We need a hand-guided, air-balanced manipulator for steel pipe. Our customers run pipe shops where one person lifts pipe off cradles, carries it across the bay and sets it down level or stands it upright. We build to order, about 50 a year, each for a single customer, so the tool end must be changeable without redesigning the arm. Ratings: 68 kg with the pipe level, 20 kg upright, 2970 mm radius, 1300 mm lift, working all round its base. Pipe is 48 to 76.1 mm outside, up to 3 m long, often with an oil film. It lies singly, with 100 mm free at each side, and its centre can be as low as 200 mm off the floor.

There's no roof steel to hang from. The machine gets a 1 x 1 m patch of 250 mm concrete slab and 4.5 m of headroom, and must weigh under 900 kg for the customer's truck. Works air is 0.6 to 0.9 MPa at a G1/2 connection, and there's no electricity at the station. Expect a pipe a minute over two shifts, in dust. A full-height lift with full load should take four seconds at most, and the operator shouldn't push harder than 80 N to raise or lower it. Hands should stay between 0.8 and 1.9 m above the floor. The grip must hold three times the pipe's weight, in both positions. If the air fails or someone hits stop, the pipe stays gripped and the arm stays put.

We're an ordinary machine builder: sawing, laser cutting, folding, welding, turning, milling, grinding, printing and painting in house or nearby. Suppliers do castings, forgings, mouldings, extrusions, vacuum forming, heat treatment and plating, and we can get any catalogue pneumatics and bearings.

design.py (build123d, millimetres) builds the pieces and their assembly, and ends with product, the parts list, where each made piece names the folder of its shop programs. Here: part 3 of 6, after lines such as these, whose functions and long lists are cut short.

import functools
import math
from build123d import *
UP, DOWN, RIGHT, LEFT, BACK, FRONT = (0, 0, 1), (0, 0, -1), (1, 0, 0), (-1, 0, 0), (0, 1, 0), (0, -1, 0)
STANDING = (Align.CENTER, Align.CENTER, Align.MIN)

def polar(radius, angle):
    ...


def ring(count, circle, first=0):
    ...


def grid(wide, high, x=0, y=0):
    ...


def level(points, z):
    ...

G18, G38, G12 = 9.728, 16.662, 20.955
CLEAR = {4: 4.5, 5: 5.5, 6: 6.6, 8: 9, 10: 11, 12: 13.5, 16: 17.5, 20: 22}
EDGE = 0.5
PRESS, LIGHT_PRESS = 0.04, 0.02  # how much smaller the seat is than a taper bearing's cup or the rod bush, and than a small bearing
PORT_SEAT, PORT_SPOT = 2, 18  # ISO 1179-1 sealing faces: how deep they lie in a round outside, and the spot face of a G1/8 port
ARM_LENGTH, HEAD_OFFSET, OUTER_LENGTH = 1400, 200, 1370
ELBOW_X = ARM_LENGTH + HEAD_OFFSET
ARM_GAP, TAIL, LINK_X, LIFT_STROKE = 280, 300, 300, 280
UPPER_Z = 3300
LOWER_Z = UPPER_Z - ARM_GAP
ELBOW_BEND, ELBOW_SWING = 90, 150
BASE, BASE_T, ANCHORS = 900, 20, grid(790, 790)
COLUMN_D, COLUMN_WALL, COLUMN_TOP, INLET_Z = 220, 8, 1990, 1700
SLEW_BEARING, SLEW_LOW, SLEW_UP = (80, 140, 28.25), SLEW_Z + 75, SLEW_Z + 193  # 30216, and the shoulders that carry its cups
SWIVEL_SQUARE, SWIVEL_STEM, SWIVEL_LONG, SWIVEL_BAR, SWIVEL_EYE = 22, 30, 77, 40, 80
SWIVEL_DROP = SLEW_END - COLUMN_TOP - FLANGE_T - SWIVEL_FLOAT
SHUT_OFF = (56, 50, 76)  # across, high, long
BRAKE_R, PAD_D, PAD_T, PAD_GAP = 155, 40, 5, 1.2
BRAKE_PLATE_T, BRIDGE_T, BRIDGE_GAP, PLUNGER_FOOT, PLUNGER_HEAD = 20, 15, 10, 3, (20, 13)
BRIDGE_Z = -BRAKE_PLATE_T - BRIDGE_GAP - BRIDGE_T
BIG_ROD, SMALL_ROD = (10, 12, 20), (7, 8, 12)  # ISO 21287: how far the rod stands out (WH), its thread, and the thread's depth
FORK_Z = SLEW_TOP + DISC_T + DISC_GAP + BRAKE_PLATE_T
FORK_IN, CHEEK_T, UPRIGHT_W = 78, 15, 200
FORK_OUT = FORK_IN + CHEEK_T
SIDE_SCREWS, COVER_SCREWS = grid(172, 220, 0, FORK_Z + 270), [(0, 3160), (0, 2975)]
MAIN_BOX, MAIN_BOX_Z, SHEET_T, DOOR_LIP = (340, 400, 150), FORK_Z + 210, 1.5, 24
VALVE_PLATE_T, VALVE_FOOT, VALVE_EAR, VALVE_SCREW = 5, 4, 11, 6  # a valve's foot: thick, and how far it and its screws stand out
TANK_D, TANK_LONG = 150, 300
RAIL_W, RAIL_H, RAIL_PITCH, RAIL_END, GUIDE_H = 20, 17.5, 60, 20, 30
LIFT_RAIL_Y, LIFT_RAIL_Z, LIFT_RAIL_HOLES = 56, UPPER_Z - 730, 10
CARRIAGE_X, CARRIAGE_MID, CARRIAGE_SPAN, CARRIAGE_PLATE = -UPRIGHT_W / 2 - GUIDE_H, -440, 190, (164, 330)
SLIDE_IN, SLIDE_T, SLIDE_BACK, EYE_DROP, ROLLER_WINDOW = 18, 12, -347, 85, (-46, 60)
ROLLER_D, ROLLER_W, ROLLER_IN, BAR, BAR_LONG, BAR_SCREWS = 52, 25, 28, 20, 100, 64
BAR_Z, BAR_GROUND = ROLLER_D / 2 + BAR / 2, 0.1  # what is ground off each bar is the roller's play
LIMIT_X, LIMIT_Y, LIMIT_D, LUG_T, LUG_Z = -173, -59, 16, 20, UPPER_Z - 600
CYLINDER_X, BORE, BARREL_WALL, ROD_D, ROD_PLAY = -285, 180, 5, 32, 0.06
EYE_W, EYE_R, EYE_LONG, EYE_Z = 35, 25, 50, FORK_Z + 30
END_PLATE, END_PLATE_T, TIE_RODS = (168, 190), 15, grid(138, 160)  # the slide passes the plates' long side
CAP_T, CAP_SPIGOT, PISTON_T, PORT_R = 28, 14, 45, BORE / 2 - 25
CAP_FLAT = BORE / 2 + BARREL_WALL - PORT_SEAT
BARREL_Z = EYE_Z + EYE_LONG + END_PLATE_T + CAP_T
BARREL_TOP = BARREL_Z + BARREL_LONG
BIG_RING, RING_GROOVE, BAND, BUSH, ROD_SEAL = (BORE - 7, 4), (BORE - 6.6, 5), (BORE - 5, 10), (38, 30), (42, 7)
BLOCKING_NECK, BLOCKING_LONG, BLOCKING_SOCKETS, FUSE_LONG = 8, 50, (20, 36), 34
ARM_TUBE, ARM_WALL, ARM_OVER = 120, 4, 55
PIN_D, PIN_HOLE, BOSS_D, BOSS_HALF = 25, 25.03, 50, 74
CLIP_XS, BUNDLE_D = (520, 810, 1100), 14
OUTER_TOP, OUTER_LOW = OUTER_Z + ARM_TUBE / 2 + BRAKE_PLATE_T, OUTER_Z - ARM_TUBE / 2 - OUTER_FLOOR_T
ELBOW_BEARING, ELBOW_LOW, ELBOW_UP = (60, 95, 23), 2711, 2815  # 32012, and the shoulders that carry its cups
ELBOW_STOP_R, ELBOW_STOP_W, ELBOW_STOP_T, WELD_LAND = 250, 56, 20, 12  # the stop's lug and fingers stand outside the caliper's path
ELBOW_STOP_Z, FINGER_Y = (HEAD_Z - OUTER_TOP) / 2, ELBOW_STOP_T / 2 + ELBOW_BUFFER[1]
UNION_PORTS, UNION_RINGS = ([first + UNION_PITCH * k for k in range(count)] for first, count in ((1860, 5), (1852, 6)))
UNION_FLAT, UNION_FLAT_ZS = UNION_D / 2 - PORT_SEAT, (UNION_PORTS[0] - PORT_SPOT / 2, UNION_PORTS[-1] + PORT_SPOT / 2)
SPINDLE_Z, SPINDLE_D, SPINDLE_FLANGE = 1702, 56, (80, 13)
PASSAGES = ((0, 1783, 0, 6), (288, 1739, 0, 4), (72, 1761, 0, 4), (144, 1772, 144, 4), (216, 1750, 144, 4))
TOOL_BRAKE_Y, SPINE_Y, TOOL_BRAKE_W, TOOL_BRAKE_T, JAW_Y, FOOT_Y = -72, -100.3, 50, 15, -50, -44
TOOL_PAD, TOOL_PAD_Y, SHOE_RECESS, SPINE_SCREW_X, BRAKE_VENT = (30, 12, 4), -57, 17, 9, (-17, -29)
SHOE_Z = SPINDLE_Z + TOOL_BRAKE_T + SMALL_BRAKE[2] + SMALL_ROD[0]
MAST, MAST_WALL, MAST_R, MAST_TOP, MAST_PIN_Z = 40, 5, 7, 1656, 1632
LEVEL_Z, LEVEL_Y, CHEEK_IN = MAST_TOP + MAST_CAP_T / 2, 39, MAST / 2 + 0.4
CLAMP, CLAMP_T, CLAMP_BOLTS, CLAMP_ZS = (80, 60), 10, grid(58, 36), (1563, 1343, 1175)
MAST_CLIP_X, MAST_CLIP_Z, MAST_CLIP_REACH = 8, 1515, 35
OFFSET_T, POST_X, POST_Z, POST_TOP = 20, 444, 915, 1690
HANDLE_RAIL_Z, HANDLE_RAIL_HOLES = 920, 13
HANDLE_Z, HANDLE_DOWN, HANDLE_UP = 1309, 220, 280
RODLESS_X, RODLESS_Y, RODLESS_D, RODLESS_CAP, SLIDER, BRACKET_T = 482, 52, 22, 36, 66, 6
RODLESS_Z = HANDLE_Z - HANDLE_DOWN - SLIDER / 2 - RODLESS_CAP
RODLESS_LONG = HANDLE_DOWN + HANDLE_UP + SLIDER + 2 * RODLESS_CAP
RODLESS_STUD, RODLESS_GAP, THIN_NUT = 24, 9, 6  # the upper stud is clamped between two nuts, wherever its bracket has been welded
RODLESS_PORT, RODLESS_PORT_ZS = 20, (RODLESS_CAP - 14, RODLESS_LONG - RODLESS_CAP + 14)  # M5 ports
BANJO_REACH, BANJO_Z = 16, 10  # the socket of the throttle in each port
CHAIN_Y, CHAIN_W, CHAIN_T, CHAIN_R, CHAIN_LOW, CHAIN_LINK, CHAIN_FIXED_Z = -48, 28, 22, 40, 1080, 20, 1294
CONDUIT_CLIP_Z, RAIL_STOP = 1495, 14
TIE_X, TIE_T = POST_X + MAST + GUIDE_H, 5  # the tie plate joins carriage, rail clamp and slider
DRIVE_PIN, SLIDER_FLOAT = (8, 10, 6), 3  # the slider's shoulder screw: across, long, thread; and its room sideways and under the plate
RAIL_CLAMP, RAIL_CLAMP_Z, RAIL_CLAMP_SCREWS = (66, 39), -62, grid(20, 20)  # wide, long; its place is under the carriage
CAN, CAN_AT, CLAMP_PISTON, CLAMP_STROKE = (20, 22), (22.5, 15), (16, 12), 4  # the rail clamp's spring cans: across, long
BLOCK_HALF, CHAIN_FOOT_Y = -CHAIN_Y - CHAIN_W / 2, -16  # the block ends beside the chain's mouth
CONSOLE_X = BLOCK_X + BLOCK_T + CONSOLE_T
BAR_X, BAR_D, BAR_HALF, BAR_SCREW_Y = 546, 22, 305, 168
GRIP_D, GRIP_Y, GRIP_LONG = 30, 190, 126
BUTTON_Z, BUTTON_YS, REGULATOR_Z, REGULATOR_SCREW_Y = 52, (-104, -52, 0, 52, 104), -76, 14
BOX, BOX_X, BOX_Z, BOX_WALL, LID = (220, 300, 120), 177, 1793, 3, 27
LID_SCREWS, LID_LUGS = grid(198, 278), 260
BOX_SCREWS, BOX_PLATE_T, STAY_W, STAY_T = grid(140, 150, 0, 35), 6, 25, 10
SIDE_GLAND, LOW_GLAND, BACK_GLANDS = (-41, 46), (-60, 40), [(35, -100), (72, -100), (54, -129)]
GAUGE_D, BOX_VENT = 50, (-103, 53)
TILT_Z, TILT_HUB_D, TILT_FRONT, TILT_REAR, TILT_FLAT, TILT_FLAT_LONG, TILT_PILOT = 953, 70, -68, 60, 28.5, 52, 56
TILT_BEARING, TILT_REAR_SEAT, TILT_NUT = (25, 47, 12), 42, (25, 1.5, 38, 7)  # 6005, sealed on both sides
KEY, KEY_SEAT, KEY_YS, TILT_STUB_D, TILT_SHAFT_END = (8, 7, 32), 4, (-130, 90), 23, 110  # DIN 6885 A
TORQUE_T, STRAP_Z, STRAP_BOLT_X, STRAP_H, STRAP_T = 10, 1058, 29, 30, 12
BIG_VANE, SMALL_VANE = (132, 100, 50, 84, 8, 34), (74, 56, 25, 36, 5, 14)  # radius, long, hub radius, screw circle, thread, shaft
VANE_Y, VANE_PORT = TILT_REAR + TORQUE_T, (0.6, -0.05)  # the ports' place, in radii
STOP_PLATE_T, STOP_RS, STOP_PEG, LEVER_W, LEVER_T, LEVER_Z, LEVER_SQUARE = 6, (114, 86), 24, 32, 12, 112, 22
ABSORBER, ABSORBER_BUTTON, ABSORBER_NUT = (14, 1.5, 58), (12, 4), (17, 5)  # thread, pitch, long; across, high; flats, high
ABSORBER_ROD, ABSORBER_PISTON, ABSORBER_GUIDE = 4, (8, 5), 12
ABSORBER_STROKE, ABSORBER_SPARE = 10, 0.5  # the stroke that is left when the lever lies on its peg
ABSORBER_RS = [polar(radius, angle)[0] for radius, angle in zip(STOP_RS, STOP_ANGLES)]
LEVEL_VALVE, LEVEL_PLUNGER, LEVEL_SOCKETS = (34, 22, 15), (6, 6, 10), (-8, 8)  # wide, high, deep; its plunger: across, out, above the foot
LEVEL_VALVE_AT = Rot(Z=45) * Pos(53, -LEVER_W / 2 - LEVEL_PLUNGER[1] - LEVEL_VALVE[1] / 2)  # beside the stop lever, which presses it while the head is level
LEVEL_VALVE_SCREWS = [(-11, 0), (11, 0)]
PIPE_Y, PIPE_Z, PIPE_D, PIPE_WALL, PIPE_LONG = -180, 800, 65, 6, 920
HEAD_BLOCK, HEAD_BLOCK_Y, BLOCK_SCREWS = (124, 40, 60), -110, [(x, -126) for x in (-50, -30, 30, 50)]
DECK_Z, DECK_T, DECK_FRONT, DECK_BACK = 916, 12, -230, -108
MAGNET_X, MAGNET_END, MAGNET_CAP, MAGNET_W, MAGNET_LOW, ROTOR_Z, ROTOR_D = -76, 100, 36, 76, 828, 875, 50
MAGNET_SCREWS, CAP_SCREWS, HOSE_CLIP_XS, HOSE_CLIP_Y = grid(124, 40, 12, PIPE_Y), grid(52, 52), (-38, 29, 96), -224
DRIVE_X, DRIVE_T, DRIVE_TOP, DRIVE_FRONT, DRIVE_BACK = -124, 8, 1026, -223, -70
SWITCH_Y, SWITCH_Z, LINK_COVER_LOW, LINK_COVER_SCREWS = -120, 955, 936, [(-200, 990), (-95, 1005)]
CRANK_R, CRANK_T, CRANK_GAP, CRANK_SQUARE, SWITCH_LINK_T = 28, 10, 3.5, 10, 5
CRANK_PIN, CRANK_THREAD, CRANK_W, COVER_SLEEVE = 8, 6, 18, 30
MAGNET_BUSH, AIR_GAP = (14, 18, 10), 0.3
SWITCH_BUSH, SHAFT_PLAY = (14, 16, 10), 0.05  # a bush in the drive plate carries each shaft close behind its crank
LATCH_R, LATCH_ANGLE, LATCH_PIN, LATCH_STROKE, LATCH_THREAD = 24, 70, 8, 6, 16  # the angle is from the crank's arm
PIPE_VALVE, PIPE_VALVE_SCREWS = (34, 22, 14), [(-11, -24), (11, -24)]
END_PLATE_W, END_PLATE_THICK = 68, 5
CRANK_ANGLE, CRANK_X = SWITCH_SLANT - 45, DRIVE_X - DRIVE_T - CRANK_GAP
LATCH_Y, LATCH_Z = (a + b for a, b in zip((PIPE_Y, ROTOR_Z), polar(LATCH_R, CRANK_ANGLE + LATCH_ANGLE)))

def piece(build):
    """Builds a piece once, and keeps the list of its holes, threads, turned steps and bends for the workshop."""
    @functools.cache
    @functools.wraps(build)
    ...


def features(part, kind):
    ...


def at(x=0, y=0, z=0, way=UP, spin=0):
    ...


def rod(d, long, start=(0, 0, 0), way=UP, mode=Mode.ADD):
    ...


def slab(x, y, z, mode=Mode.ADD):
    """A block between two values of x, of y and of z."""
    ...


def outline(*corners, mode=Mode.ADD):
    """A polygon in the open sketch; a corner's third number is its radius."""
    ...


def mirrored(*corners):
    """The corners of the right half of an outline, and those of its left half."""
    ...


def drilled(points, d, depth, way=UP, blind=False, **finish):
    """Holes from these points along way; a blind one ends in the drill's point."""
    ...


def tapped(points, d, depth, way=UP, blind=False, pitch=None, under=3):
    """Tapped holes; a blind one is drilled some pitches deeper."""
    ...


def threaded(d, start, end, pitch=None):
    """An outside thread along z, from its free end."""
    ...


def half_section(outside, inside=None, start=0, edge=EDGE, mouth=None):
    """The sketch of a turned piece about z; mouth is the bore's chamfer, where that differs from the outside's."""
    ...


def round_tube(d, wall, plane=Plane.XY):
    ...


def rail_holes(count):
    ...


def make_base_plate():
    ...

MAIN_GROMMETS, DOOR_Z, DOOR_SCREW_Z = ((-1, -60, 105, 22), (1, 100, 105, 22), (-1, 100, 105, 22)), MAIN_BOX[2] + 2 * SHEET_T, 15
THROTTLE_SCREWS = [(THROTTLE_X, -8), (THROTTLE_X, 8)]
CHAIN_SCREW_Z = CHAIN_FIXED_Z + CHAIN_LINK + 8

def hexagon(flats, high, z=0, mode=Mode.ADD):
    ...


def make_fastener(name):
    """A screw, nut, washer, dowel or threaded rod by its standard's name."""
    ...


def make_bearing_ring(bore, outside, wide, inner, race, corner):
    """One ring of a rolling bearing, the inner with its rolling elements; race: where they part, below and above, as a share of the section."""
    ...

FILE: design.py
@piece
def make_blocking_valve():
    """It is screwed into the cylinder's port; its sockets for pilot and gauge line point along -y, its bleed screw along y."""
    with BuildPart() as p:
        rod(G38, 10, way=DOWN)
        threaded(G38, -10, 0)
        hexagon(22, BLOCKING_NECK)
        slab((-15, 15), (-20, 20), (BLOCKING_NECK, BLOCKING_LONG))
        for z in BLOCKING_SOCKETS:
            rod(9, 28, (0, 0, z), FRONT)
        rod(10, 30, (0, 0, sum(BLOCKING_SOCKETS) / 2), BACK)
        rod(13, BLOCKING_LONG + 10, (0, 0, -10), mode=Mode.SUBTRACT)
        tapped([(0, 0, BLOCKING_LONG)], G38, 12, DOWN)
    return p.part


@piece
def make_flow_fuse():
    with BuildPart() as p:
        rod(G38, 10, way=DOWN)
        threaded(G38, -10, 0)
        hexagon(24, FUSE_LONG)
        rod(13, FUSE_LONG + 10, (0, 0, -10), mode=Mode.SUBTRACT)
        tapped([(0, 0, FUSE_LONG)], G38, 12, DOWN)
    return p.part


@piece
def make_shut_off_valve():
    """Its bulkhead nipple goes into the column; the knob with its padlock eye is on top, the exhaust silencer below."""
    across, high, long = SHUT_OFF
    with BuildPart() as p:
        rod(G12, 10, way=DOWN)
        threaded(G12, -10, 0)
        hexagon(27, 14)
        slab((-across / 2, across / 2), (-high / 2, high / 2), (14, long))
        middle = (0, 0, (14 + long) / 2)
        rod(40, high / 2 + 16, middle, BACK)
        slab((-5, 5), (high / 2, high / 2 + 34), (middle[2] - 26, middle[2] + 26))
        rod(8, 12, (-6, high / 2 + 25, middle[2] + 16), RIGHT, Mode.SUBTRACT)
        rod(22, high / 2 + 40, middle, FRONT)
        rod(13, long + 10, (0, 0, -10), mode=Mode.SUBTRACT)
        tapped([(0, 0, long)], G12, 13, DOWN)
        tapped([(across / 2, 0, middle[2])], G18, 9, LEFT)
    return p.part


@piece
def make_latch_cylinder():
    """z = 0 is its shoulder on the drive plate."""
    with BuildPart() as p:
        rod(LATCH_THREAD, DRIVE_T, way=DOWN)
        threaded(LATCH_THREAD, -DRIVE_T, 0, 1.5)
        hexagon(19, 5)
        rod(21, 31, (0, 0, 5))
        for z in (12, 21, 30):
            rod(8, 16, (0, 0, z), LEFT)
        rod(LATCH_PIN + 0.06, 20, (0, 0, -DRIVE_T), mode=Mode.SUBTRACT)
        rod(16, 6 + LATCH_STROKE, (0, 0, 10), mode=Mode.SUBTRACT)
    return p.part


@piece
def make_latch_pin():
    tip = -DRIVE_T - CRANK_GAP - LATCH_STROKE + 1
    with BuildPart() as p:
        revolve(half_section([(LATCH_PIN, 10), (15.9, 16)], start=tip), Axis.Z)
    return p.part


@piece
def make_pipe_valve():
    """It lies on the magnet's end, with the rotor's axis as its origin; its plunger is drawn as the pipe presses it in."""
    wide, high, deep = PIPE_VALVE
    top = PIPE_VALVE_SCREWS[0][1] + high / 2
    with BuildPart() as p:
        slab((-wide / 2, wide / 2), (top - high, top), (-deep, 0))
        rod(8, top - PIPE_Z - PIPE_D / 2 + ROTOR_Z, (0, top, -deep / 2), FRONT)
        fillet(p.edges().group_by(Axis.Y)[0], 2)
        for y in (top - 5, top - high + 5):
            rod(8, wide / 2 + 6, (0, y, -deep / 2), LEFT)
        drilled(PIPE_VALVE_SCREWS, CLEAR[4], deep, DOWN)
    return p.part


@piece
def make_level_valve():
    """Its plunger is drawn as the stop lever presses it in; it stays open through the head's first 5 degrees."""
    (wide, high, deep), (d, out, z) = LEVEL_VALVE, LEVEL_PLUNGER
    with BuildPart() as p:
        Box(wide, high, deep, align=STANDING)
        rod(d, out, (0, high / 2, z), BACK)
        fillet(p.edges().group_by(Axis.Y)[-1], 2)
        for x in LEVEL_SOCKETS:
            rod(8, 6, (x, -high / 2, deep / 2), FRONT)
        drilled(LEVEL_VALVE_SCREWS, CLEAR[4], deep)
    return p.part


@piece
def make_shock_absorber():
    # z = 0 is its nose; its oil, orifices and return spring are left out
    d, pitch, long = ABSORBER
    with BuildPart() as p:
        revolve(half_section([(d, 0)], start=-long, edge=1), Axis.Z)
        threaded(d, 0, -long, pitch)
        rod(ABSORBER_ROD + 0.06, ABSORBER_GUIDE, way=DOWN, mode=Mode.SUBTRACT)
        rod(ABSORBER_PISTON[0] + 0.1, ABSORBER_PISTON[1] + ABSORBER_STROKE, (0, 0, -ABSORBER_GUIDE), DOWN, Mode.SUBTRACT)
        slab((-d, d), (-0.8, 0.8), (-long, 2 - long), Mode.SUBTRACT)
    return p.part


@piece
def make_absorber_plunger():
    """z = 0 is the absorber's nose, with the plunger right in."""
    neck = -ABSORBER_GUIDE - ABSORBER_STROKE
    with BuildPart() as p:
        revolve(half_section([(ABSORBER_PISTON[0], neck), (ABSORBER_ROD, 0), ABSORBER_BUTTON], start=neck - ABSORBER_PISTON[1]), Axis.Z)
    return p.part


@piece
def make_absorber_nut():
    with BuildPart() as p:
        hexagon(*ABSORBER_NUT)
        tapped([(0, 0)], ABSORBER[0], ABSORBER_NUT[1], pitch=ABSORBER[1])
    return p.part


@piece
def make_guide_band():
    with BuildPart() as p:
        extrude(round_tube(BORE - 0.08, (BORE - 0.08 - BAND[0]) / 2), BAND[1] - 0.2)
        slab((0, BORE), (-1.5, 1.5), (0, BAND[1]), Mode.SUBTRACT)
    return p.part


@piece
def make_o_ring(bore, cord):
    with BuildPart() as p:
        Torus((bore + cord) / 2, cord / 2)
    return p.part


@piece
def make_locknut(d, pitch, outside, high):
    with BuildPart() as p:
        revolve(half_section([(outside, high - 2), (outside - 10, high)]), Axis.Z)
        with PolarLocations(outside / 2, 4):
            Box(5, d / 10 + 2, high, align=STANDING, mode=Mode.SUBTRACT)
        tapped([(0, 0)], d, high, pitch=pitch)
    return p.part


@piece
def make_fitting(thread, tube, elbow):
    """A push-in fitting; its thread points down, and an elbow's socket along x."""
    flats, long = math.ceil(thread + 3), 6 if thread < 12 else 10
    with BuildPart() as p:
        rod(thread, long, way=DOWN)
        threaded(thread, -long, 0)
        hexagon(flats, 5)
        rod(tube + 6, 12 + tube * elbow)
        rod(0.8 * tube, long + 8 + (tube / 2 if elbow else 4), (0, 0, -long), mode=Mode.SUBTRACT)
        if elbow:
            rod(tube + 5, tube + 12, (0, 0, 8 + tube / 2), RIGHT)
            rod(0.75 * tube, tube + 12, (0, 0, 8 + tube / 2), RIGHT, Mode.SUBTRACT)
    return p.part


@piece
def make_silencer():
    with BuildPart() as p:
        rod(G38, 10, way=DOWN)
        threaded(G38, -10, 0)
        hexagon(20, 5)
        with Locations((0, 0, 5)):
            Cone(9, 7, 20, align=STANDING)
    return p.part


@piece
def make_vent():
    with BuildPart() as p:
        rod(5, 4, way=DOWN)
        threaded(5, -4, 0)
        hexagon(9, 4)
        rod(8, 7)
    return p.part


@piece
def make_air_swivel_stem():
    with BuildPart() as p:
        rod(G38, 10)
        threaded(G38, 10, 0)
        hexagon(22, 10, -10)
        rod(16, SWIVEL_STEM, way=DOWN)
        rod(22, 4, (0, 0, -SWIVEL_STEM), DOWN)
        rod(10, SWIVEL_STEM + 14, (0, 0, 10), DOWN, Mode.SUBTRACT)
    return p.part


@piece
def make_air_swivel_body():
    half = SWIVEL_SQUARE / 2
    with BuildPart() as p:
        rod(32, SWIVEL_DROP - 10.5, (0, 0, -SWIVEL_DROP))
        slab((-half, half), (-half, half), (-SWIVEL_LONG, -SWIVEL_DROP))
        rod(16.1, SWIVEL_STEM, way=DOWN, mode=Mode.SUBTRACT)
        rod(22.4, 4.2, (0, 0, 0.1 - SWIVEL_STEM), DOWN, Mode.SUBTRACT)
        rod(10, SWIVEL_LONG, way=DOWN, mode=Mode.SUBTRACT)
    return p.part


@piece
def make_brake_cylinder(bore, across, long, screws, rod_d, port):
    """ISO 21287 compact cylinder, 10 mm stroke; its rod end is z = 0 and the body lies below."""
    with BuildPart() as p:
        with BuildSketch():
            RectangleRounded(across, across, 7)
            with Locations((across / 2, -10), (across / 2, 10), (-across / 2, -10), (-across / 2, 10)):
                Rectangle(5, 5, mode=Mode.SUBTRACT)
        extrude(amount=-long)
        rod(bore, 24, (0, 0, -14), DOWN, Mode.SUBTRACT)
        rod(rod_d + 0.1, 14, way=DOWN, mode=Mode.SUBTRACT)
        if bore > 40:
            drilled(grid(screws, screws), CLEAR[8], long, DOWN)
        else:
            tapped(level(grid(screws, screws), -long), 6, 16)
            tapped([(across / 2, *BRAKE_VENT)], 5, 6, LEFT)
        rod(11, 10, (across / 2, port, 18 - long), RIGHT)
    return p.part


@piece
def make_brake_piston(bore, rod_d, out, thread, deep):
    with BuildPart() as p:
        rod(rod_d, out + 25, (0, 0, -25))
        rod(bore - 0.1, 13.9, (0, 0, -24), DOWN)
        tapped([(0, 0, out)], thread, deep, DOWN)
    return p.part


@piece
def make_tool_pad():
    with BuildPart() as p:
        Box(*TOOL_PAD, align=STANDING)
    return p.part


def rail_section(play):
    half = RAIL_W / 2 + play
    return mirrored((half, 0), (half, 5), (half - 2.5, 7.5), (half - 2.5, 10.5), (half, 13), (half, RAIL_H - 1.5), (half - 1.5, RAIL_H + play))


@piece
def make_rail(count):
    """It runs along y from 0, and stands on z = 0."""
    holes = [(0, y) for y in rail_holes(count)]
    with BuildPart() as p:
        with BuildSketch(Plane.XZ):
            outline(*rail_section(0))
        extrude(amount=-holes[-1][1] - RAIL_END)
        drilled(holes, 6, RAIL_H)
        drilled(level(holes, RAIL_H), 9.5, 8.5, DOWN)
    return p.part


@piece
def make_carriage(wide, long, across, along, thread, deep):
    with BuildPart() as p:
        slab((-22, 22), (-long / 2, long / 2), (4.6, GUIDE_H - 1))
        slab((-wide / 2, wide / 2), (-26, 26), (GUIDE_H - 10, GUIDE_H))
        with BuildSketch(Plane.XZ):
            outline(*rail_section(0.04))
        extrude(amount=long, both=True, mode=Mode.SUBTRACT)
        tapped(level(grid(across, along), GUIDE_H), thread, deep, DOWN)
    return p.part


@piece
def make_rodless_tube():
    with BuildPart() as p:
        revolve(half_section([(12, 0), (28, RODLESS_CAP), (RODLESS_D, RODLESS_LONG - RODLESS_CAP), (28, RODLESS_LONG), (12, RODLESS_LONG + RODLESS_STUD)], start=-RODLESS_STUD), Axis.Z)
        threaded(12, -RODLESS_STUD, -2)
        threaded(12, RODLESS_LONG + RODLESS_STUD, RODLESS_LONG + 1)
        rod(20, RODLESS_LONG - 2 * RODLESS_CAP + 20, (0, 0, RODLESS_CAP - 10), mode=Mode.SUBTRACT)
        for z in RODLESS_PORT_ZS:
            rod(9, RODLESS_PORT, (0, 0, z), LEFT)
            rod(3, RODLESS_PORT, (0, 0, z), LEFT, Mode.SUBTRACT)
        tapped([(-RODLESS_PORT, 0, z) for z in RODLESS_PORT_ZS], 5, 6, RIGHT)
        rod(6, RODLESS_LONG - 2 * RODLESS_CAP + 32, (0, 0, RODLESS_CAP - 16), mode=Mode.SUBTRACT)
    return p.part


@piece
def make_slide_throttle():
    # A banjo with an M5 thread, which points down, and its socket along x; the needle is left out
    with BuildPart() as p:
        rod(5, 5, way=DOWN)
        threaded(5, -5, 0)
        hexagon(8, 4)
        rod(10, 12, (0, 0, 4))
        hexagon(7, 2, 16)
        rod(5, 7, (0, 0, 18))
        rod(9, BANJO_REACH, (0, 0, BANJO_Z), RIGHT)
        rod(2.5, BANJO_Z + 7, (0, 0, -5), mode=Mode.SUBTRACT)
        rod(3, BANJO_REACH, (0, 0, BANJO_Z), RIGHT, Mode.SUBTRACT)
    return p.part


@piece
def make_rodless_slider():
    top = TIE_X - SLIDER_FLOAT - RODLESS_X
    with BuildPart() as p:
        slab((-18, top), (-17, 17), (-SLIDER / 2, SLIDER / 2))
        Cylinder(RODLESS_D / 2 + 0.05, SLIDER, mode=Mode.SUBTRACT)
        tapped([(top, 0, 0)], DRIVE_PIN[2], 13, LEFT)
    return p.part


@piece
def make_rail_clamp():
    # Springs in its two cans wedge its jaws on the rail's flanks, and air draws them back; jaws, wedges and the second piston are left out
    (wide, long), (x, z) = RAIL_CLAMP, CAN_AT
    with BuildPart() as p:
        slab((-wide / 2, wide / 2), (-long / 2, long / 2), (3, GUIDE_H))
        chamfer(p.edges().filter_by(Axis.Y), 1.5)
        for side in (-1, 1):
            rod(*CAN, (side * x, -long / 2, z), FRONT)
        with BuildSketch(Plane.XZ):
            outline(*rail_section(0.04))
        extrude(amount=long, both=True, mode=Mode.SUBTRACT)
        rod(CLAMP_PISTON[0], CLAMP_PISTON[1] + CLAMP_STROKE, (x, 0, z), FRONT, Mode.SUBTRACT)
        rod(9, 8, (-wide / 2, 0, z), LEFT)
        tapped(level(RAIL_CLAMP_SCREWS, GUIDE_H), 6, 7, DOWN)
    return p.part


@piece
def make_chain_bracket(fixed):
    """An end link of the cable chain; it is screwed on through a tongue at its back, or through a foot beside its mouth."""
    half = CHAIN_T / 2
    with BuildPart() as p:
        Box(CHAIN_T, CHAIN_W, CHAIN_LINK, align=STANDING)
        Box(CHAIN_T - 5, CHAIN_W - 5, CHAIN_LINK, align=STANDING, mode=Mode.SUBTRACT)
        if fixed:
            slab((-half, 6 - half), (-CHAIN_W / 2, CHAIN_W / 2), (CHAIN_LINK, CHAIN_LINK + 16))
            tapped([(-half, 0, CHAIN_SCREW_Z - CHAIN_FIXED_Z)], 5, 6, RIGHT)
        else:
            slab((-half, half), (CHAIN_W / 2, CHAIN_FOOT_Y - CHAIN_Y + 8), (CHAIN_LINK - 3, CHAIN_LINK))
            drilled([(0, CHAIN_FOOT_Y - CHAIN_Y, CHAIN_LINK)], CLEAR[5], 3, DOWN)
    return p.part


def fan(radius, hub):
    """A quarter circle about y, widened by hub on both straight sides."""
    Circle(hub)
    outline((0, 0), polar(hub, -30), (0.86 * radius, 0.36 * radius), (radius, radius), (-radius, radius), (-0.86 * radius, 0.36 * radius), polar(hub, 210))
    Circle(radius, mode=Mode.INTERSECT)


@piece
def make_vane_case(radius, long, hub, circle, thread, shaft):
    """Quarter-turn vane actuator: two ribbed shell halves bolted at a flange; z = 0 is the mounting face."""
    rim, wall = round(radius / 9), round(long / 14)
    bolts = [polar(radius - 0.55 * rim, angle) for angle in range(30, 151, 20)] + [(s * 0.6 * radius, 0.12 * radius) for s in (-1, 1)]
    with BuildPart() as p:
        with BuildSketch(Plane.XY.offset(wall)):
            fan(radius - rim, hub - rim / 2)
        extrude(amount=long - 2 * wall)
        fillet(p.edges().group_by(Axis.Z)[0] + p.edges().group_by(Axis.Z)[-1], wall)
        with BuildSketch(Plane.XY.offset(long / 2)):
            fan(radius, hub)
        extrude(amount=0.6 * rim, both=True)
        with BuildSketch(Plane.XY.offset(long / 2)):
            with Locations(*bolts):
                Circle(0.62 * rim)
        extrude(amount=0.27 * long, both=True)
        for side in (-1, 1):
            with BuildSketch(Plane.XY.offset(long / 2 + side * 0.27 * long)):
                with Locations(*bolts):
                    Circle(0.36 * rim)
                    RegularPolygon(0.2 * rim, 6, mode=Mode.SUBTRACT)
            extrude(amount=side * 0.4 * rim)
        with BuildSketch(Plane.XY.offset(long / 2)):
            Circle(0.74 * radius)
            Circle(0.74 * radius - 0.8 * wall, mode=Mode.SUBTRACT)
            outline((0, 0), polar(2 * radius, 30), polar(2 * radius, 150), mode=Mode.INTERSECT)
            with PolarLocations(0, 7, 30, 140):
                Rectangle(radius - 0.9 * rim, 0.8 * wall, align=(Align.MIN, Align.CENTER))
        extrude(amount=long / 2 - wall / 3, both=True)
        rod(2 * hub - 1, long)
        with BuildSketch(Plane.XY.offset(2 * wall)):
            outline((0, -0.75 * shaft), (2 * radius, 2 * radius - 0.75 * shaft), (-2 * radius, 2 * radius - 0.75 * shaft))
            Circle(radius - rim - wall, mode=Mode.INTERSECT)
            Circle(0.6 * shaft + 0.3)
        extrude(amount=long - 4 * wall, mode=Mode.SUBTRACT)
        rod(shaft + 0.1, long, mode=Mode.SUBTRACT)
        tapped(ring(4, circle, 45), thread, 1.7 * wall)
        tapped(level(ring(4, circle, 45), long), thread, 1.7 * wall, DOWN)
        for s, way in ((-1, LEFT), (1, RIGHT)):
            rod(thread + 5, VANE_PORT[0] * radius - 0.8 * hub, (s * 0.8 * hub, VANE_PORT[1] * radius, long / 2), way)
    return p.part


def vane(radius, long, shaft, angle):
    """The vane and its shaft, inside the case."""
    rim, wall = round(radius / 9), round(long / 14)
    rod(shaft, long - 1, (0, 0, 0.5))
    with BuildSketch(Plane.XY.offset(2 * wall + 0.1)) as section:
        with Locations(Rot(Z=angle)):
            Rectangle(radius, 0.7 * shaft, align=(Align.MIN, Align.CENTER))
        Circle(radius - rim - wall - 0.1, mode=Mode.INTERSECT)
        Circle(0.6 * shaft)
    extrude(section.sketch, long - 4 * wall - 0.2)


def square_end(size, z, long, spin, thread, way):
    """A square drive with a tapped hole for the screw that keeps its lever on."""
    with Locations(at(z=z + way[2] * long / 2, spin=spin)):
        Box(size - 0.16, size - 0.16, long)
    tapped([(0, 0, z + way[2] * long)], thread, 3 * thread, tuple(-Vector(way)))


@piece
def make_tilt_vane():
    radius, long, *_, shaft = BIG_VANE
    with BuildPart() as p:
        vane(radius, long, shaft, 45)
        rod(shaft, LEVER_Z - long + 1, (0, 0, long - 1))
        square_end(LEVER_SQUARE, LEVER_Z, LEVER_T - 0.5, 45, 6, UP)
        rod(TILT_STUB_D, TILT_SHAFT_END - VANE_Y + 2, mode=Mode.SUBTRACT)
        slab((-KEY[0] / 2, KEY[0] / 2), (0, TILT_STUB_D / 2 + 3.3), (0, TILT_SHAFT_END - VANE_Y), Mode.SUBTRACT)
    return p.part


@piece
def make_switch_vane():
    radius, long, *_, shaft = SMALL_VANE
    with BuildPart() as p:
        vane(radius, long, shaft, 135)
        rod(shaft - SHAFT_PLAY, DRIVE_X - CRANK_X + 1, (0, 0, 1), DOWN)
        square_end(CRANK_SQUARE, CRANK_X - DRIVE_X, CRANK_T - 0.5, CRANK_ANGLE, 4, DOWN)
    return p.part


def magnet_section(plane):
    """The pole shoes form a 140 degree vee on the pipe; the origin is the rotor's axis."""
    apex = PIPE_Z + PIPE_D / 2 / math.sin(math.radians(70)) - ROTOR_Z
    low = MAGNET_LOW - ROTOR_Z
    with BuildSketch(plane) as section:
        outline(*mirrored((0, apex), ((apex - low) * math.tan(math.radians(70)), low), (MAGNET_W / 2, low, 3), (MAGNET_W / 2, DECK_Z - ROTOR_Z, 5)))
    return section.sketch


@piece
def make_magnet_body():
    """Its z is the product's x."""
    with BuildPart() as p:
        extrude(magnet_section(Plane.XY.offset(MAGNET_X)), MAGNET_END - MAGNET_X)
        for s in (-1, 1):
            slab((s * MAGNET_W / 2, s * (MAGNET_W / 2 - 1.5)), (-34, 20), (MAGNET_X + 10, MAGNET_END - 10), Mode.SUBTRACT)
        rod(ROTOR_D + 2 * AIR_GAP, MAGNET_END - MAGNET_X - 10, (0, 0, MAGNET_X + 10), mode=Mode.SUBTRACT)
        rod(MAGNET_BUSH[1] - LIGHT_PRESS, MAGNET_BUSH[2], (0, 0, MAGNET_X), mode=Mode.SUBTRACT)
        tapped([(y - PIPE_Y, DECK_Z - ROTOR_Z, x) for x, y in MAGNET_SCREWS], 8, 15, FRONT)
        tapped(level(CAP_SCREWS, MAGNET_END), 6, 12, DOWN)
        tapped(level(PIPE_VALVE_SCREWS, MAGNET_X), 4, 8)
    return p.part


@piece
def make_magnet_end_cap():
    with BuildPart() as p:
        with BuildSketch():
            with Locations((0, -2)):
                RectangleRounded(MAGNET_W, 80, 10)
        extrude(amount=MAGNET_CAP)
        fillet(p.faces().sort_by(Axis.Z)[-1].edges(), 4)
        drilled(CAP_SCREWS, CLEAR[6], MAGNET_CAP)
        drilled([(0, 0)], MAGNET_BUSH[1] - LIGHT_PRESS, MAGNET_BUSH[2])
    return p.part


@piece
def make_magnet_end_plate():
    with BuildPart() as p:
        with BuildSketch():
            RectangleRounded(END_PLATE_W, END_PLATE_W, 8)
        extrude(amount=END_PLATE_THICK)
        rod(24, END_PLATE_THICK + 3)
        drilled(CAP_SCREWS, CLEAR[6], END_PLATE_THICK)
    return p.part


@piece
def make_magnet_rotor():
    with BuildPart() as p:
        rod(ROTOR_D, MAGNET_END - MAGNET_X - 12, (0, 0, MAGNET_X + 11))
        rod(MAGNET_BUSH[1] - 1, MAGNET_END - MAGNET_X - 10.2, (0, 0, MAGNET_X + 10.1))
        rod(MAGNET_BUSH[0] - SHAFT_PLAY, MAGNET_END + 9 - CRANK_X, (0, 0, CRANK_X))
        square_end(CRANK_SQUARE, CRANK_X, CRANK_T - 0.5, CRANK_ANGLE, 4, DOWN)
    return p.part


@piece
def make_shoulder_screw(d, long, thread):
    """After ISO 7379; z = 0 is the foot of its shoulder."""
    head, reach = round(1.65 * d), 2 * thread - 1
    with BuildPart() as p:
        revolve(half_section([(thread, 0), (d - 0.04, long), (head, long + d / 2 + 1.5)], start=-reach, edge=0.3), Axis.Z)
        threaded(thread, -reach, 0)
        hexagon(d / 2, d / 2, long + 1.5, Mode.SUBTRACT)
    return p.part


@piece
def make_key():
    with BuildPart() as p:
        with BuildSketch():
            SlotOverall(KEY[2] - 0.1, KEY[0] - 0.02, rotation=90)
        extrude(amount=KEY[1])
    return p.part


def sockets(body, count):
    """The places of a valve's push-in sockets, row by row, and the room that each has."""
    high, wide, _ = body
    columns = min(count, wide // 12, 3)
    rows = math.ceil(count / columns)
    places = [((k % columns - (columns - 1) / 2) * wide / columns, (k // columns - (rows - 1) / 2) * high / rows) for k in range(count)]
    return places, min(wide / columns, high / rows)


@piece
def make_valve(body, below, above, count):
    """A valve on a foot with two screw holes; its sockets face the door."""
    high, wide, deep = body
    places, room = sockets(body, count)
    with BuildPart() as p:
        Box(wide, high, deep, align=STANDING)
        chamfer(p.edges().filter_by(Axis.Y), 2)
        Box(wide + 2 * VALVE_EAR, 14, VALVE_FOOT, align=STANDING)
        for (d, long), side, way in ((below, -1, FRONT), (above, 1, BACK)):
            rod(d, long, (0, side * high / 2, deep / 2), way)
        with Locations(*places):
            Cylinder(min(room / 2 - 0.5, 9.5), deep + 8, align=STANDING)
        drilled([(s * (wide / 2 + VALVE_SCREW), 0) for s in (-1, 1)], CLEAR[4], VALVE_FOOT)
    return p.part


@piece
def make_throttle_block():
    with BuildPart() as p:
        slab((-13, 13), (-15, 15), (-16, 0))
        slab((-10, 10), (-12, 12), (-50, -16))
        for z in (-26, -42):
            rod(11, 22, (0, 0, z), RIGHT)
        tapped([(0, y, 0) for _, y in THROTTLE_SCREWS], 4, 10, DOWN)
    return p.part


@piece
def make_reservoir():
    """It lies along y on two feet, with its port at the lower end."""
    axis = TANK_D / 2 + 8
    with BuildPart() as p:
        for inset, mode in ((0, Mode.ADD), (2.5, Mode.SUBTRACT)):
            with BuildSketch(Plane.XY.offset(axis)):
                half, long = TANK_D / 2 - inset, TANK_LONG / 2 - inset
                outline((0, -long), (half, -long, 45 - inset), (half, long, 45 - inset), (0, long))
            revolve(axis=Axis((0, 0, axis), BACK), mode=mode)
        for _, z in SIDE_SCREWS[:2]:
            y = z - (SIDE_SCREWS[0][1] + SIDE_SCREWS[1][1]) / 2
            slab((-98, 98), (y - 15, y + 15), (0, 4))
            slab((-20, 20), (0.85 * y - 6, 0.85 * y + 6), (0, 10.2))
            drilled([(x, y) for x, _ in SIDE_SCREWS[::2]], CLEAR[8], 4)
        rod(20, 14, (0, 1 - TANK_LONG / 2, axis), FRONT)
        rod(9, 20, (0, 5 - TANK_LONG / 2, axis), FRONT, Mode.SUBTRACT)
        rod(18, 28, (0, TANK_LONG / 2 - 1, axis), BACK)
    return p.part


@piece
def make_tube_plug(size, wall, radius, deep):
    inner = size - 2 * wall
    with BuildPart() as p:
        with BuildSketch():
            RectangleRounded(size, size, radius)
        extrude(amount=3)
        with BuildSketch():
            RectangleRounded(inner, inner, 5)
            RectangleRounded(inner - 6, inner - 6, 2, mode=Mode.SUBTRACT)
        extrude(amount=-deep)
    return p.part


@piece
def make_hose_clip(d, reach):
    """A P-clip: its screw stands at the origin, and the hose runs along y at x = reach."""
    with BuildPart() as p:
        with BuildSketch(Plane.XZ):
            with Locations((reach, d / 2 + 2.5)):
                Circle(d / 2 + 2.5)
            with Locations((-6, 0)):
                Rectangle(reach + 6, 2, align=Align.MIN)
            with Locations((reach, d / 2 + 2.5)):
                Circle(d / 2 + 0.7, mode=Mode.SUBTRACT)
        extrude(amount=7, both=True)
        drilled([(0, 0)], CLEAR[5], 2)
    return p.part


@piece
def make_grommet(hole, t):
    with BuildPart() as p:
        revolve(half_section([(hole + 6, 0), (hole - 0.2, t), (hole + 3, t + 2.5)], [(hole - 7, t + 2.5)], start=-2.5, edge=0.3), Axis.Z)
    return p.part


@piece
def make_gland(thread, conduit, elbow):
    """A conduit gland; an elbow's sleeve points along x."""
    with BuildPart() as p:
        rod(thread, 8, way=DOWN)
        threaded(thread, -8, 0, 1.5)
        hexagon(thread + 3, 4)
        if elbow:
            rod(conduit + 3, 18)
            with Locations((0, 0, 18)):
                Sphere(conduit / 2 + 2.5)
            rod(conduit + 2, 40, (0, 0, 18), RIGHT)
            rod(conduit + 7, 24, (36, 0, 18), RIGHT)
            rod(conduit - 5, 60, (0, 0, 18), RIGHT, Mode.SUBTRACT)
        else:
            rod(conduit + 6, 30 if conduit > 20 else 16)
        rod(conduit - 4, 30 if elbow else 40, (0, 0, -8), mode=Mode.SUBTRACT)
    return p.part


def enclosure_half(deep, radius):
    """A rounded tub on z = 0 with a post in each corner, and hinge lugs at its rim."""
    with BuildPart() as p:
        with BuildSketch():
            RectangleRounded(*BOX[:2], 11)
        extrude(amount=deep)
        fillet(p.edges().group_by(Axis.Z)[0], radius)
        with BuildSketch(Plane.XY.offset(BOX_WALL)):
            RectangleRounded(BOX[0] - 2 * BOX_WALL, BOX[1] - 2 * BOX_WALL, 8)
            with Locations(*LID_SCREWS):
                RectangleRounded(18, 18, 6, mode=Mode.SUBTRACT)
        extrude(amount=deep, mode=Mode.SUBTRACT)
        chamfer(p.faces().sort_by(Axis.Z)[-1].outer_wire().edges(), 0.8)
        with Locations(*level(grid(BOX[0], LID_LUGS), deep - 17)):
            Box(6, 16, 16, align=STANDING)
    return p.part


@piece
def make_tool_box():
    with BuildPart() as p:
        add(enclosure_half(BOX[2] - LID, 4))
        drilled(BOX_SCREWS, CLEAR[6], BOX_WALL)
        tapped(level(LID_SCREWS, BOX[2] - LID), 4, 14, DOWN)
        tapped([(-BOX[0] / 2, *SIDE_GLAND)], 25, BOX_WALL, RIGHT, pitch=1.5)
        tapped([(LOW_GLAND[0], -BOX[1] / 2, LOW_GLAND[1])], 32, BOX_WALL, BACK, pitch=1.5)
        tapped(BACK_GLANDS, 20, BOX_WALL, pitch=1.5)
        tapped([(-BOX[0] / 2, *BOX_VENT)], 5, BOX_WALL, RIGHT)
    return p.part


@piece
def make_tool_box_lid():
    with BuildPart() as p:
        add(enclosure_half(LID, 6))
        drilled(LID_SCREWS, CLEAR[4], LID)
        drilled(LID_SCREWS, 9, 6)
        drilled([(0, 0)], GAUGE_D - 5.5, BOX_WALL)
    return p.part

@piece
def make_gauge_case(d, behind):
    """The black case of a gauge; z = 0 is the face that it stands on."""
    with BuildPart() as p:
        revolve(half_section([(d - 6, 0), (d, 9)] if behind else [(d, 9)], start=-behind, edge=1), Axis.Z)
        rod(d - 10, 4, (0, 0, 5), mode=Mode.SUBTRACT)
        if behind:
            rod(10, 12, (0, 0, -behind), DOWN)
            threaded(d - 6, -behind, 0, 1.5)
        else:
            rod(G18, 7, way=DOWN)
            threaded(G18, -7, 0)
    return p.part


@piece
def make_gauge_dial(d):
    with BuildPart() as p:
        rod(d - 10, 2, (0, 0, 5))
        with Locations((0, 0, 7)):
            with PolarLocations(d / 2 - 9, 11, -45, 297):
                Box(4, 0.8, 0.6, mode=Mode.SUBTRACT)
            with Locations(Rot(Z=50)):
                Box(d / 2 - 9, 1.4, 0.8, align=(Align.MIN, Align.CENTER, Align.MIN))
            Cylinder(2.5, 1.2, align=STANDING)
    return p.part


@piece
def make_load_regulator():
    with BuildPart() as p:
        with BuildSketch():
            RectangleRounded(46, 54, 14)
        extrude(amount=22)
        rod(34, 28)
        rod(14, 40, (0, 0, 11), LEFT)
        rod(21, 42, (0, 0, 11), RIGHT)  # the knob
        tapped([(s * REGULATOR_SCREW_Y, 0) for s in (-1, 1)], 4, 10)
        tapped([(0, 0, 28)], G18, 9, DOWN)
    return p.part


@piece
def make_operator(thread, across, kind):
    """The front of a panel button, lamp or selector."""
    with BuildPart() as p:
        rod(thread, 10, way=DOWN)
        threaded(thread, -10, 0, 1)
        rod(across, across / 3)
        if kind == "selector":
            slab((-4, 4), (-13, 13), (0, 26))
        elif kind == "mushroom":
            rod(thread - 4, 16)
            rod(30, 9, (0, 0, 16))
        else:
            rod(across - 4, across / 2)
        fillet(p.edges().group_by(Axis.Z)[-1], across / 12)
    return p.part


@piece
def make_panel_valve(thread, across, deep):
    """The valve behind an operator; the two clamp the console between them."""
    with BuildPart() as p:
        Box(across, across, deep, align=STANDING)
        rod(8, 6, (0, 0, deep))
        tapped([(0, 0)], thread, 10, pitch=1)
    return p.part


@piece
def make_grip():
    with BuildPart() as p:
        rod(GRIP_D, GRIP_LONG)
        fillet(p.edges().group_by(Axis.Z)[-1], 11)
        rod(BAR_D - 0.6, BAR_HALF - GRIP_Y, mode=Mode.SUBTRACT)
    return p.part


@piece
def make_track_roller():
    with BuildPart() as p:
        revolve(half_section([(34, 0.5), (ROLLER_D, ROLLER_W - 0.5), (34, ROLLER_W)], [(PIN_D, ROLLER_W)], edge=0.4), Axis.Z)
    return p.part


# ---------------------------------------------------------------- what each piece is made of

S355, C45, CRMO, SHAFTING = "structural steel S355", "steel C45", "alloy steel 42CrMo4", "hardened shaft steel"
DC01, STAINLESS, ALU = "steel DC01", "stainless steel 304", "aluminium 6061-T6"
MAGENTA, GREY, PALE, ZINC = "#8e2350 paint", "#7d7f80 paint", "#d2d2cc paint", "zinc steel"
BLACK, CHAIN_BLACK, PALE_TUBE, YELLOW, RUBBER = "black plastic", "#15181f plastic", "#c9c4c0 plastic", "#d0a012 paint", "black rubber"
MADE = {name: (material, finish) for material, finish, names in (
    (S355, MAGENTA, "Base plate, Column, Gusset, Column flange, Mounting flange, Slew housing, Fork plate, Fork upright, Rear web, Front web, Cylinder rib, "
                    "Cylinder foot plate, Cylinder top plate, Cylinder barrel, Slide plate, Carriage plate, Limit lug, Arm tube, Pivot boss, Tail plate, "
                    "Intermediate link, Head cheek, Head web, Head floor, Outer arm top, Outer arm floor, Outer arm tube, Outer arm end, Stop finger, Drop tube"),
    (S355, GREY, "Hanger plate, Hanger cheek, Levelling plate, Mast, Mast cap, Tilt hub, Clamp plate, Offset arm, Post, Cylinder bracket, Box stay, Box plate, "
                 "Valve shelf, Torque plate, Torque strap, Stop lever, Magnet deck, Drive plate, Centring fork"),
    (S355, "#b4b2b2 paint", "Stop plate, Stop peg"),
    (S355, ZINC, "Slew disc, Elbow disc, Elbow hub, Brake anvil, Brake bridge, Brake plunger, Buffer plate, Pivot sleeve, Inner roller sleeve, Outer roller sleeve, "
                 "Brake foot, Brake jaw, Brake spine, Spacer, Switch crank, Main valve plate, Tool valve plate"),
    (S355, "blackened steel", "Tool disc, End washer"),
    (C45, ZINC, "Cylinder eye, Slew spindle, Elbow collar, Pivot collar"),
    (CRMO, ZINC, "Elbow spindle"),
    (C45, GREY, "Head block"),
    (C45, "chrome", "Piston rod"),
    (C45, "nickel", "Union housing, Union spindle, Guide sleeve"),
    (C45, "blackened steel", "Union core"),
    (CRMO, "blackened steel", "Tilt shaft, Wear bar"),
    (SHAFTING, "steel", "Pivot pin, Roller pin, Eye pin"),
    (DC01, PALE, "Main box, Main box door, Console"),
    (DC01, GREY, "Chain guide, Link cover"),
    (ALU, "aluminium", "Cylinder bottom, Cylinder head, Piston, Brake shoe, Torque block, Console block, Handlebar"),
    (STAINLESS, "stainless steel", "Tool flange"),
    ("phosphor bronze", "bronze", "Switch link"),
    ("spring steel", ZINC, "Caliper spring"),
    ("ABS", "#8e2350 plastic", "Fork cover"),
    ("PETG", "#b4b2b2 plastic", "Stop guard"),
    (S355, ZINC, "Tie plate"),
    (S355, MAGENTA, "Stop lug"),
) for name in names.split(", ")}


# ---------------------------------------------------------------- assembly

PIECES, PLACES, BODIES = {}, {}, {"ground": []}


def copies(name, body, shape, places, **bought):
    """Places the copies of a piece, and notes the body that carries each."""
    places = places if isinstance(places, list) else [places]
    entry = bought or dict(folder=name.lower().replace(" ", "_"), material=MADE[name][0], finish=MADE[name][1])
    if threads := [{"male": t["male"], "d": t["d"], "pitch": t["pitch"], "from": t["start"], "to": t["end"]} for t in features(shape, "thread")]:
        entry["threads"] = threads
    PIECES.setdefault(name, entry)
    bodies = [body] if isinstance(body, str) else body
    for k, place in enumerate(places):
        PLACES.setdefault(name, []).append(place)
        BODIES.setdefault(bodies[k * len(bodies) // len(places)], []).append(f"{name}-{len(PLACES[name])}")
    return [place * shape for place in places]


def fasteners(name, body, standard, places, **finish):
    return copies(name, body, make_fastener(standard), places, bought=standard, **finish)


def bearing(name, body, kind, size, race, inner, places, grams, corner=EDGE):
    return copies(name, body, make_bearing_ring(*size, inner, race, corner), places, bought=kind, finish="steel", material="bearing steel 100Cr6", grams=grams)


def unit(kind, finish, grams, material="aluminium"):
    return dict(bought=kind, finish=finish, grams=grams, material=material)


def valve(carrier, deck, name, kind, place, body, below, above, grams, ports):
    return copies(name, carrier, make_valve(body, below, above, len(ports.split())), deck * at(*place), **unit(kind, "#5a6068 paint", grams))


def on(frames, points, z=0, way=UP):
    """Places at these points of a plate, or of each of several."""
    return [frame * at(x, y, z, way) for frame in (frames if isinstance(frames, list) else [frames]) for x, y in points]


def lifted(frames, z, way=UP):
    return on(frames, [(0, 0)], z, way)


def ends(frames, z):
    """Places that face outward at both ends of a pin."""
    return [frame * at(z=s * z, way=way) for frame in frames for s, way in ((1, UP), (-1, DOWN))]


def named(name, pick=None):
    numbers = pick or range(1, len(PLACES[name]) + 1)
    return [f"{name}-{k}" for k in numbers]


def way_of(frame, way=UP):
    return [round(v, 6) for v in (frame * Pos(*way)).position - frame.position]


def spot(frame, *point):
    return [round(v, 3) for v in (frame * Pos(*point)).position]


def joined(how, a, b):
    """Joins each copy of a to its share of the copies of b."""
    a, b = (named(v) if isinstance(v, str) else v for v in (a, b))
    count = max(len(a), len(b))
    return [[a[k * len(a) // count], b[k * len(b) // count], how] for k in range(count)]


def put(names, way, travel, pick=None):
    """One step: these pieces, or a group, come from that side."""
    names = [c for name in names.split(" + ") for c in ([name] if name[0] == "@" else named(name, pick))]
    return [{"put": names, "from": list(way), "travel": travel}]


def start(names, pick=None):
    return [{"put": [c for name in names.split(" + ") for c in ([name] if name[0] == "@" else named(name, pick))]}]


def fit(names, travel=80, pick=None, way=UP):
    """Steps for pieces that come along their own axis."""
    steps = {}
    for name in names.split(" + "):
        for copy in named(name, pick):
            steps.setdefault(tuple(way_of(PLACES[name][int(copy.rpartition("-")[2]) - 1], way)), []).append(copy)
    return [{"put": some, "from": list(side), "travel": travel} for side, some in steps.items()]


def fit_sideways(name, travel, centre, out):
    """Steps for screws of a circle that come in from its side, and then along their axis."""
    return [{"put": [copy], "path": [[travel * v for v in way_of(place)], [*(Vector(*spot(place, 0, 0, 0)[:2]) - Vector(*spot(centre, 0, 0, 0)[:2])).normalized() * out]]}
            for copy, place in zip(named(name), PLACES[name])]


def fit_rail(name, holes, covered, blocks):
    """A rail's screws; the blocks are pushed up to reach those that they cover."""
    numbers = range(1, len(PLACES[name]) + 1)
    late = [k for k in numbers if (k - 1) % holes + 1 in covered]
    return fit(name, 30, [k for k in numbers if k not in late]) + [step | {"aside": {block: [0, 0, 100] for block in named(blocks)}} for step in fit(name, 30, late)]


def group(name, *steps):
    return [{"group": name, "steps": sum(steps, [])}]


def hose(d, finish, *runs, out=None, into=None):
    """A tube through runs of points, each on one body; out and into are its directions at the ends."""
    stations = [(body, Vector(point)) for body, *points in runs for point in points]
    through = []
    for k, (body, point) in enumerate(stations):
        before, after = stations[max(k - 1, 0)][1], stations[min(k + 1, len(stations) - 1)][1]
        way = (point - before).normalized() if k else Vector()
        way += (after - point).normalized() if k < len(stations) - 1 else Vector()
        way = Vector((k == 0 and out) or (k == len(stations) - 1 and into) or way)
        through.append([body, list(point), list(way.normalized())])
    return {"d": d, "finish": finish, "through": through}


if __name__ == "__main__":
    COLUMN = at(-ELBOW_X, -OUTER_LENGTH)
    OUTER = COLUMN * at(ELBOW_X, spin=ELBOW_BEND)

    def arm(*place, **turn):
        return COLUMN * at(*place, **turn)

    def cheeks(x, z, inner, thick):
        return [arm(x, y, z, FRONT) for y in (-inner, inner + thick)]

    def outward(x, y, z):
        return [arm(x, -y, z, FRONT), arm(x, y, z, BACK)]

    TAPER, COMBINED, BALL = (0.5, 0.8), (0.62, 0.8), (7 / 22, 7 / 22)
    SLEW_SEATS = [arm(z=SLEW_UP), arm(z=SLEW_LOW, way=DOWN)]
    ELBOW_SEATS = [arm(ELBOW_X, 0, ELBOW_UP), arm(ELBOW_X, 0, ELBOW_LOW, DOWN)]
    INLET = arm(-COLUMN_D / 2, 0, INLET_Z, LEFT)
    SUPPLY_GAUGE = INLET * at(SHUT_OFF[0] / 2, 0, (14 + SHUT_OFF[2]) / 2, RIGHT)
    FINGERS = [OUTER * at(z=OUTER_TOP, spin=s * ELBOW_SWING) * at(ELBOW_STOP_R, s * FINGER_Y, ELBOW_STOP_Z, way) for s, way in ((1, BACK), (-1, FRONT))]
    BRAKES = [arm(BRAKE_R, 0, FORK_Z - BRAKE_PLATE_T, DOWN), OUTER * at(-BRAKE_R, 0, OUTER_TOP, spin=180)]
    BRAKE_ON, CALIPERS, BRAKE_MOVES = ["fork", "outer arm"], ["slew caliper", "elbow caliper"], ["slew brake", "elbow brake"]
    BRIDGES, PLUNGER_Z = lifted(BRAKES, BRIDGE_Z), BRIDGE_Z + PLUNGER_FOOT
    LIFT_RAILS = [arm(-UPRIGHT_W / 2, s * LIFT_RAIL_Y, LIFT_RAIL_Z, LEFT) for s in (-1, 1)]
    CARRIAGE = arm(CARRIAGE_X, 0, UPPER_Z + CARRIAGE_MID, LEFT)
    LIMIT = arm(LIMIT_X, LIMIT_Y)
    BUFFERS = [LIMIT * at(z=LUG_Z - LIFT_STROKE / 2, way=DOWN), LIMIT * at(z=LUG_Z + LUG_T + LIFT_STROKE / 2)]
    CYLINDER = arm(CYLINDER_X)
    FOOT_Z, TOP_PLATE_Z = EYE_Z + EYE_LONG, BARREL_TOP + CAP_T
    CAPS = [CYLINDER * at(z=BARREL_Z - CAP_T), CYLINDER * at(z=TOP_PLATE_Z, way=DOWN, spin=180)]
    CAP_PORTS = [cap * at(0, -CAP_FLAT, CAP_T / 2, FRONT) for cap in CAPS]
    BLOCKING, LOCK = CAP_PORTS[1] * Rot(Z=180), CYLINDER * at(z=TOP_PLATE_Z + END_PLATE_T)
    CYLINDER_ELBOW = CAP_PORTS[1] * at(z=BLOCKING_LONG + FUSE_LONG, spin=90)
    BARS = [frame * at(0, s * BAR_Z) for frame in outward(CYLINDER_X, SLIDE_IN + SLIDE_T, UPPER_Z) for s in (-1, 1)]
    EYE_PINS = [arm(CYLINDER_X, 0, z, FRONT) for z in (EYE_Z, UPPER_Z - EYE_DROP)]
    ROLLER_PIN = arm(-TAIL, 0, UPPER_Z, FRONT)
    PIVOTS = [arm(x, 0, z, FRONT) for z in (UPPER_Z, LOWER_Z) for x in (0, LINK_X, ARM_LENGTH)]
    ARMS, PINNED = ["upper arm", "lower arm"], ["fork", "links", "head"] * 2
    CLIPS = [arm(x, 22, LOWER_Z + ARM_TUBE / 2, spin=-90) for x in CLIP_XS]
    COVERS = outward(0, FORK_OUT, UPPER_Z)
    COVER_SPOTS = [(x, z - UPPER_Z) for x, z in COVER_SCREWS]
    MAIN = arm(0, -FORK_OUT, MAIN_BOX_Z, FRONT)
    TANK = arm(0, FORK_OUT, (SIDE_SCREWS[0][1] + SIDE_SCREWS[1][1]) / 2, BACK)
    MAIN_DECK, TOOL_DECK = MAIN * at(z=SHEET_T + VALVE_PLATE_T), at(BOX_X + BOX_WALL + VALVE_PLATE_T, 0, BOX_Z, RIGHT)
    GROMMETS = [MAIN * at(side * (MAIN_BOX[0] / 2 - SHEET_T), y, z, RIGHT if side > 0 else LEFT) for side, y, z, _ in MAIN_GROMMETS]
    UNION_ELBOWS = [at(UNION_FLAT, 0, z, RIGHT, spin=180) for z in UNION_PORTS]
    UNION_OUTLETS = [at(z=z, spin=side) * at(SPINDLE_D / 2 - PORT_SEAT, way=RIGHT) for _, z, side, _ in PASSAGES]
    TOOL_BRAKE = at(0, TOOL_BRAKE_Y, SHOE_Z - SMALL_ROD[0])
    SPINE = at(0, SPINE_Y, SPINDLE_Z, FRONT)
    LEVELLERS = [at(0, -LEVEL_Y, LEVEL_Z, FRONT), at(0, LEVEL_Y, LEVEL_Z, BACK)]
    CHEEK_SCREWS = [at(CHEEK_IN, 0, LEVEL_Z, RIGHT), at(-CHEEK_IN, 0, LEVEL_Z, LEFT)]
    CLAMPS, BACK_CLAMPS = ([at(s * MAST / 2, 0, z, way) for z in CLAMP_ZS] for s, way in ((1, RIGHT), (-1, LEFT)))
    TOOL_BOX = at(BOX_X, 0, BOX_Z, RIGHT)
    LID_FACE = TOOL_BOX * at(z=BOX[2])
    ELBOW_GLAND = TOOL_BOX * at(-BOX[0] / 2, *SIDE_GLAND, LEFT) * Rot(Z=-50)
    BIG_GLAND, REAR_GLANDS = TOOL_BOX * at(LOW_GLAND[0], -BOX[1] / 2, LOW_GLAND[1], FRONT), on(TOOL_BOX, BACK_GLANDS, 0, DOWN)
    HANDLE_RAIL, TIE, PANEL = at(POST_X + MAST, 0, HANDLE_RAIL_Z, RIGHT), at(TIE_X, 0, HANDLE_Z, RIGHT), at(CONSOLE_X, 0, HANDLE_Z, RIGHT)
    HANDLE_CLAMP, SLIDER_PIN = TIE * at(0, RAIL_CLAMP_Z, -GUIDE_H), TIE * at(RODLESS_Y, 0, -SLIDER_FLOAT)
    CLAMP_BORE = HANDLE_CLAMP * at(CAN_AT[0], 0, CAN_AT[1], FRONT)
    RODLESS, RODLESS_SLIDER = at(RODLESS_X, RODLESS_Y, RODLESS_Z), at(RODLESS_X, RODLESS_Y, HANDLE_Z)
    SLIDE_THROTTLES = [RODLESS * at(-RODLESS_PORT, 0, z, LEFT, spin) for z, spin in zip(RODLESS_PORT_ZS, (90, -90))]
    CONDUIT_CLIP = at(POST_X + MAST / 2 + 8, -MAST / 2, CONDUIT_CLIP_Z, FRONT, spin=180)
    MAST_CLIP = at(MAST_CLIP_X, MAST / 2, MAST_CLIP_Z, BACK, spin=180)
    HANDLE_RAIL_SCREWS = [(0, y) for y in rail_holes(HANDLE_RAIL_HOLES)]
    RAIL_STOPS = on(HANDLE_RAIL, HANDLE_RAIL_SCREWS[::HANDLE_RAIL_HOLES - 1], RAIL_H - 8.5)
    BUTTONS = [(y, BUTTON_Z) for y in BUTTON_YS]
    TILT, VANE = at(z=TILT_Z, way=BACK), at(0, VANE_Y, TILT_Z, BACK)
    TILT_SEATS = [at(0, TILT_FRONT + TILT_BEARING[2], TILT_Z, FRONT), at(0, TILT_REAR_SEAT, TILT_Z, BACK)]
    STRAP, NOSE = at(0, -MAST / 2, STRAP_Z, FRONT), at(0, HEAD_BLOCK_Y, TILT_Z, FRONT)
    STOP_FACE = BIG_VANE[1] + STOP_PLATE_T
    LEVEL_FOOT, LEVER = VANE * at(z=STOP_FACE) * LEVEL_VALVE_AT, VANE * at(z=LEVER_Z, spin=45)
    ABSORBER_SEATS = [LEVER * at(x, 0, LEVER_T / 2, way) for x, way in zip(ABSORBER_RS, (FRONT, BACK))]
    ABSORBERS = lifted(ABSORBER_SEATS, LEVER_W / 2 - ABSORBER_BUTTON[1] - ABSORBER_SPARE)
    ABSORBER_MOVES, PLUNGERS_OUT = ["level absorber", "upright absorber"], (ABSORBER_SPARE, ABSORBER_STROKE)
    DECK, MAGNET, SWITCH = at(z=DECK_Z), at(0, PIPE_Y, ROTOR_Z, RIGHT), at(DRIVE_X, SWITCH_Y, SWITCH_Z, RIGHT)
    DECK_CLIPS = [at(x, HOSE_CLIP_Y, DECK_Z, DOWN, spin=90) for x in HOSE_CLIP_XS]
    CRANKS = [at(CRANK_X - CRANK_T, y, z, RIGHT, spin=CRANK_ANGLE) for y, z in ((SWITCH_Y, SWITCH_Z), (PIPE_Y, ROTOR_Z))]
    CRANKED, CRANK_PINS = ["switch vane", "rotor"], on(CRANKS, [(CRANK_R, 0)], 0, DOWN)
    LEFT_FACE, LINK_COVER_X = at(way=RIGHT), DRIVE_X - DRIVE_T - COVER_SLEEVE - SHEET_T
    LATCH, MAGNET_FOOT = at(DRIVE_X, LATCH_Y, LATCH_Z, RIGHT), MAGNET * at(z=MAGNET_X)
    BIG_CYLINDER, SMALL_CYLINDER = "single-acting compact air cylinder ISO 21287, bore 80, stroke 10", "single-acting compact air cylinder ISO 21287, bore 40, stroke 10"
    TILT_ACTUATOR, SWITCH_ACTUATOR = "quarter-turn air vane actuator 220 N m", "quarter-turn air vane actuator 35 N m"
    ABSORBER_UNIT = "hydraulic shock absorber M14x1.5, stroke 10, 30 J, progressive from 0.6 kN at 0.08 m/s, 3 kN at most, with return spring"
    LOCK_UNIT = "rod-lock clamping cylinder for a 32 mm rod, holds 20 kN both ways, spring-applied and air-released from 0.45 MPa, with hand release"
    LATCH_UNIT = "spring-extended locking air cylinder M16x1.5, pin 8, stroke 6, with position valve"
    CLAMP_UNIT = "clamp for a size 20 profile rail, holds 600 N, applied by springs and released by its own air cylinder from 0.45 MPa"
    LIFTING_MAGNET, RODLESS_CYLINDER = "permanent lifting magnet, quarter-turn switch, 3 kN on round stock", "magnetically coupled rodless air cylinder, bore 20, stroke 500"
    AIR_SWIVEL, ENCLOSURE, LIFT_GUIDE, HANDLE_GUIDE = "single-passage air swivel G3/8", "enclosure 300 x 220 x 120 IP56, drilled", "profile rail size 20 x 580 with carriages", "profile rail size 20 x 760 with flange carriage"
    PAD, GAUGE, SMALL_GAUGE = unit("brake lining 39 x 5", "#3a332c plastic", 12, "bakelite"), "pressure gauge 50, 0 to 1 MPa, panel type", "pressure gauge 44, 0 to 1 MPa, G1/8"

    # Screws in metal threads and plain nuts take medium thread lock, and so does the piston rod in its eye.
    # The tool brake's jaw and shoe are set with a feeler gauge, within the play of their screws.
    # The handle's rail is shimmed straight on its post; the shims are left out
    # The magnet is set by its shaft in the drive plate's bush, and shimmed under the deck until it turns freely; the shims are left out
    # Rolling bearings, guides and the honed barrel are packed with lithium grease; a pivot is sealed for life.
    # Fork and head are welded on a jig 0.3 wider than a pivot's stack, and the end bolts draw the cheeks in; drawn as tightened
    # A caliper's adjuster is set so that the fixed lining stands as far off the disc as the moving one.
    # A track roller is drawn as one piece, though its outer ring turns on the inner
    assembly = Compound(children=[
        *copies("Base plate", "ground", make_base_plate(), arm()),  # Base plate
        *fasteners("Anchor washer", "ground", "ISO7089 M20", on(COLUMN, ANCHORS, BASE_T)),  # Anchor washer
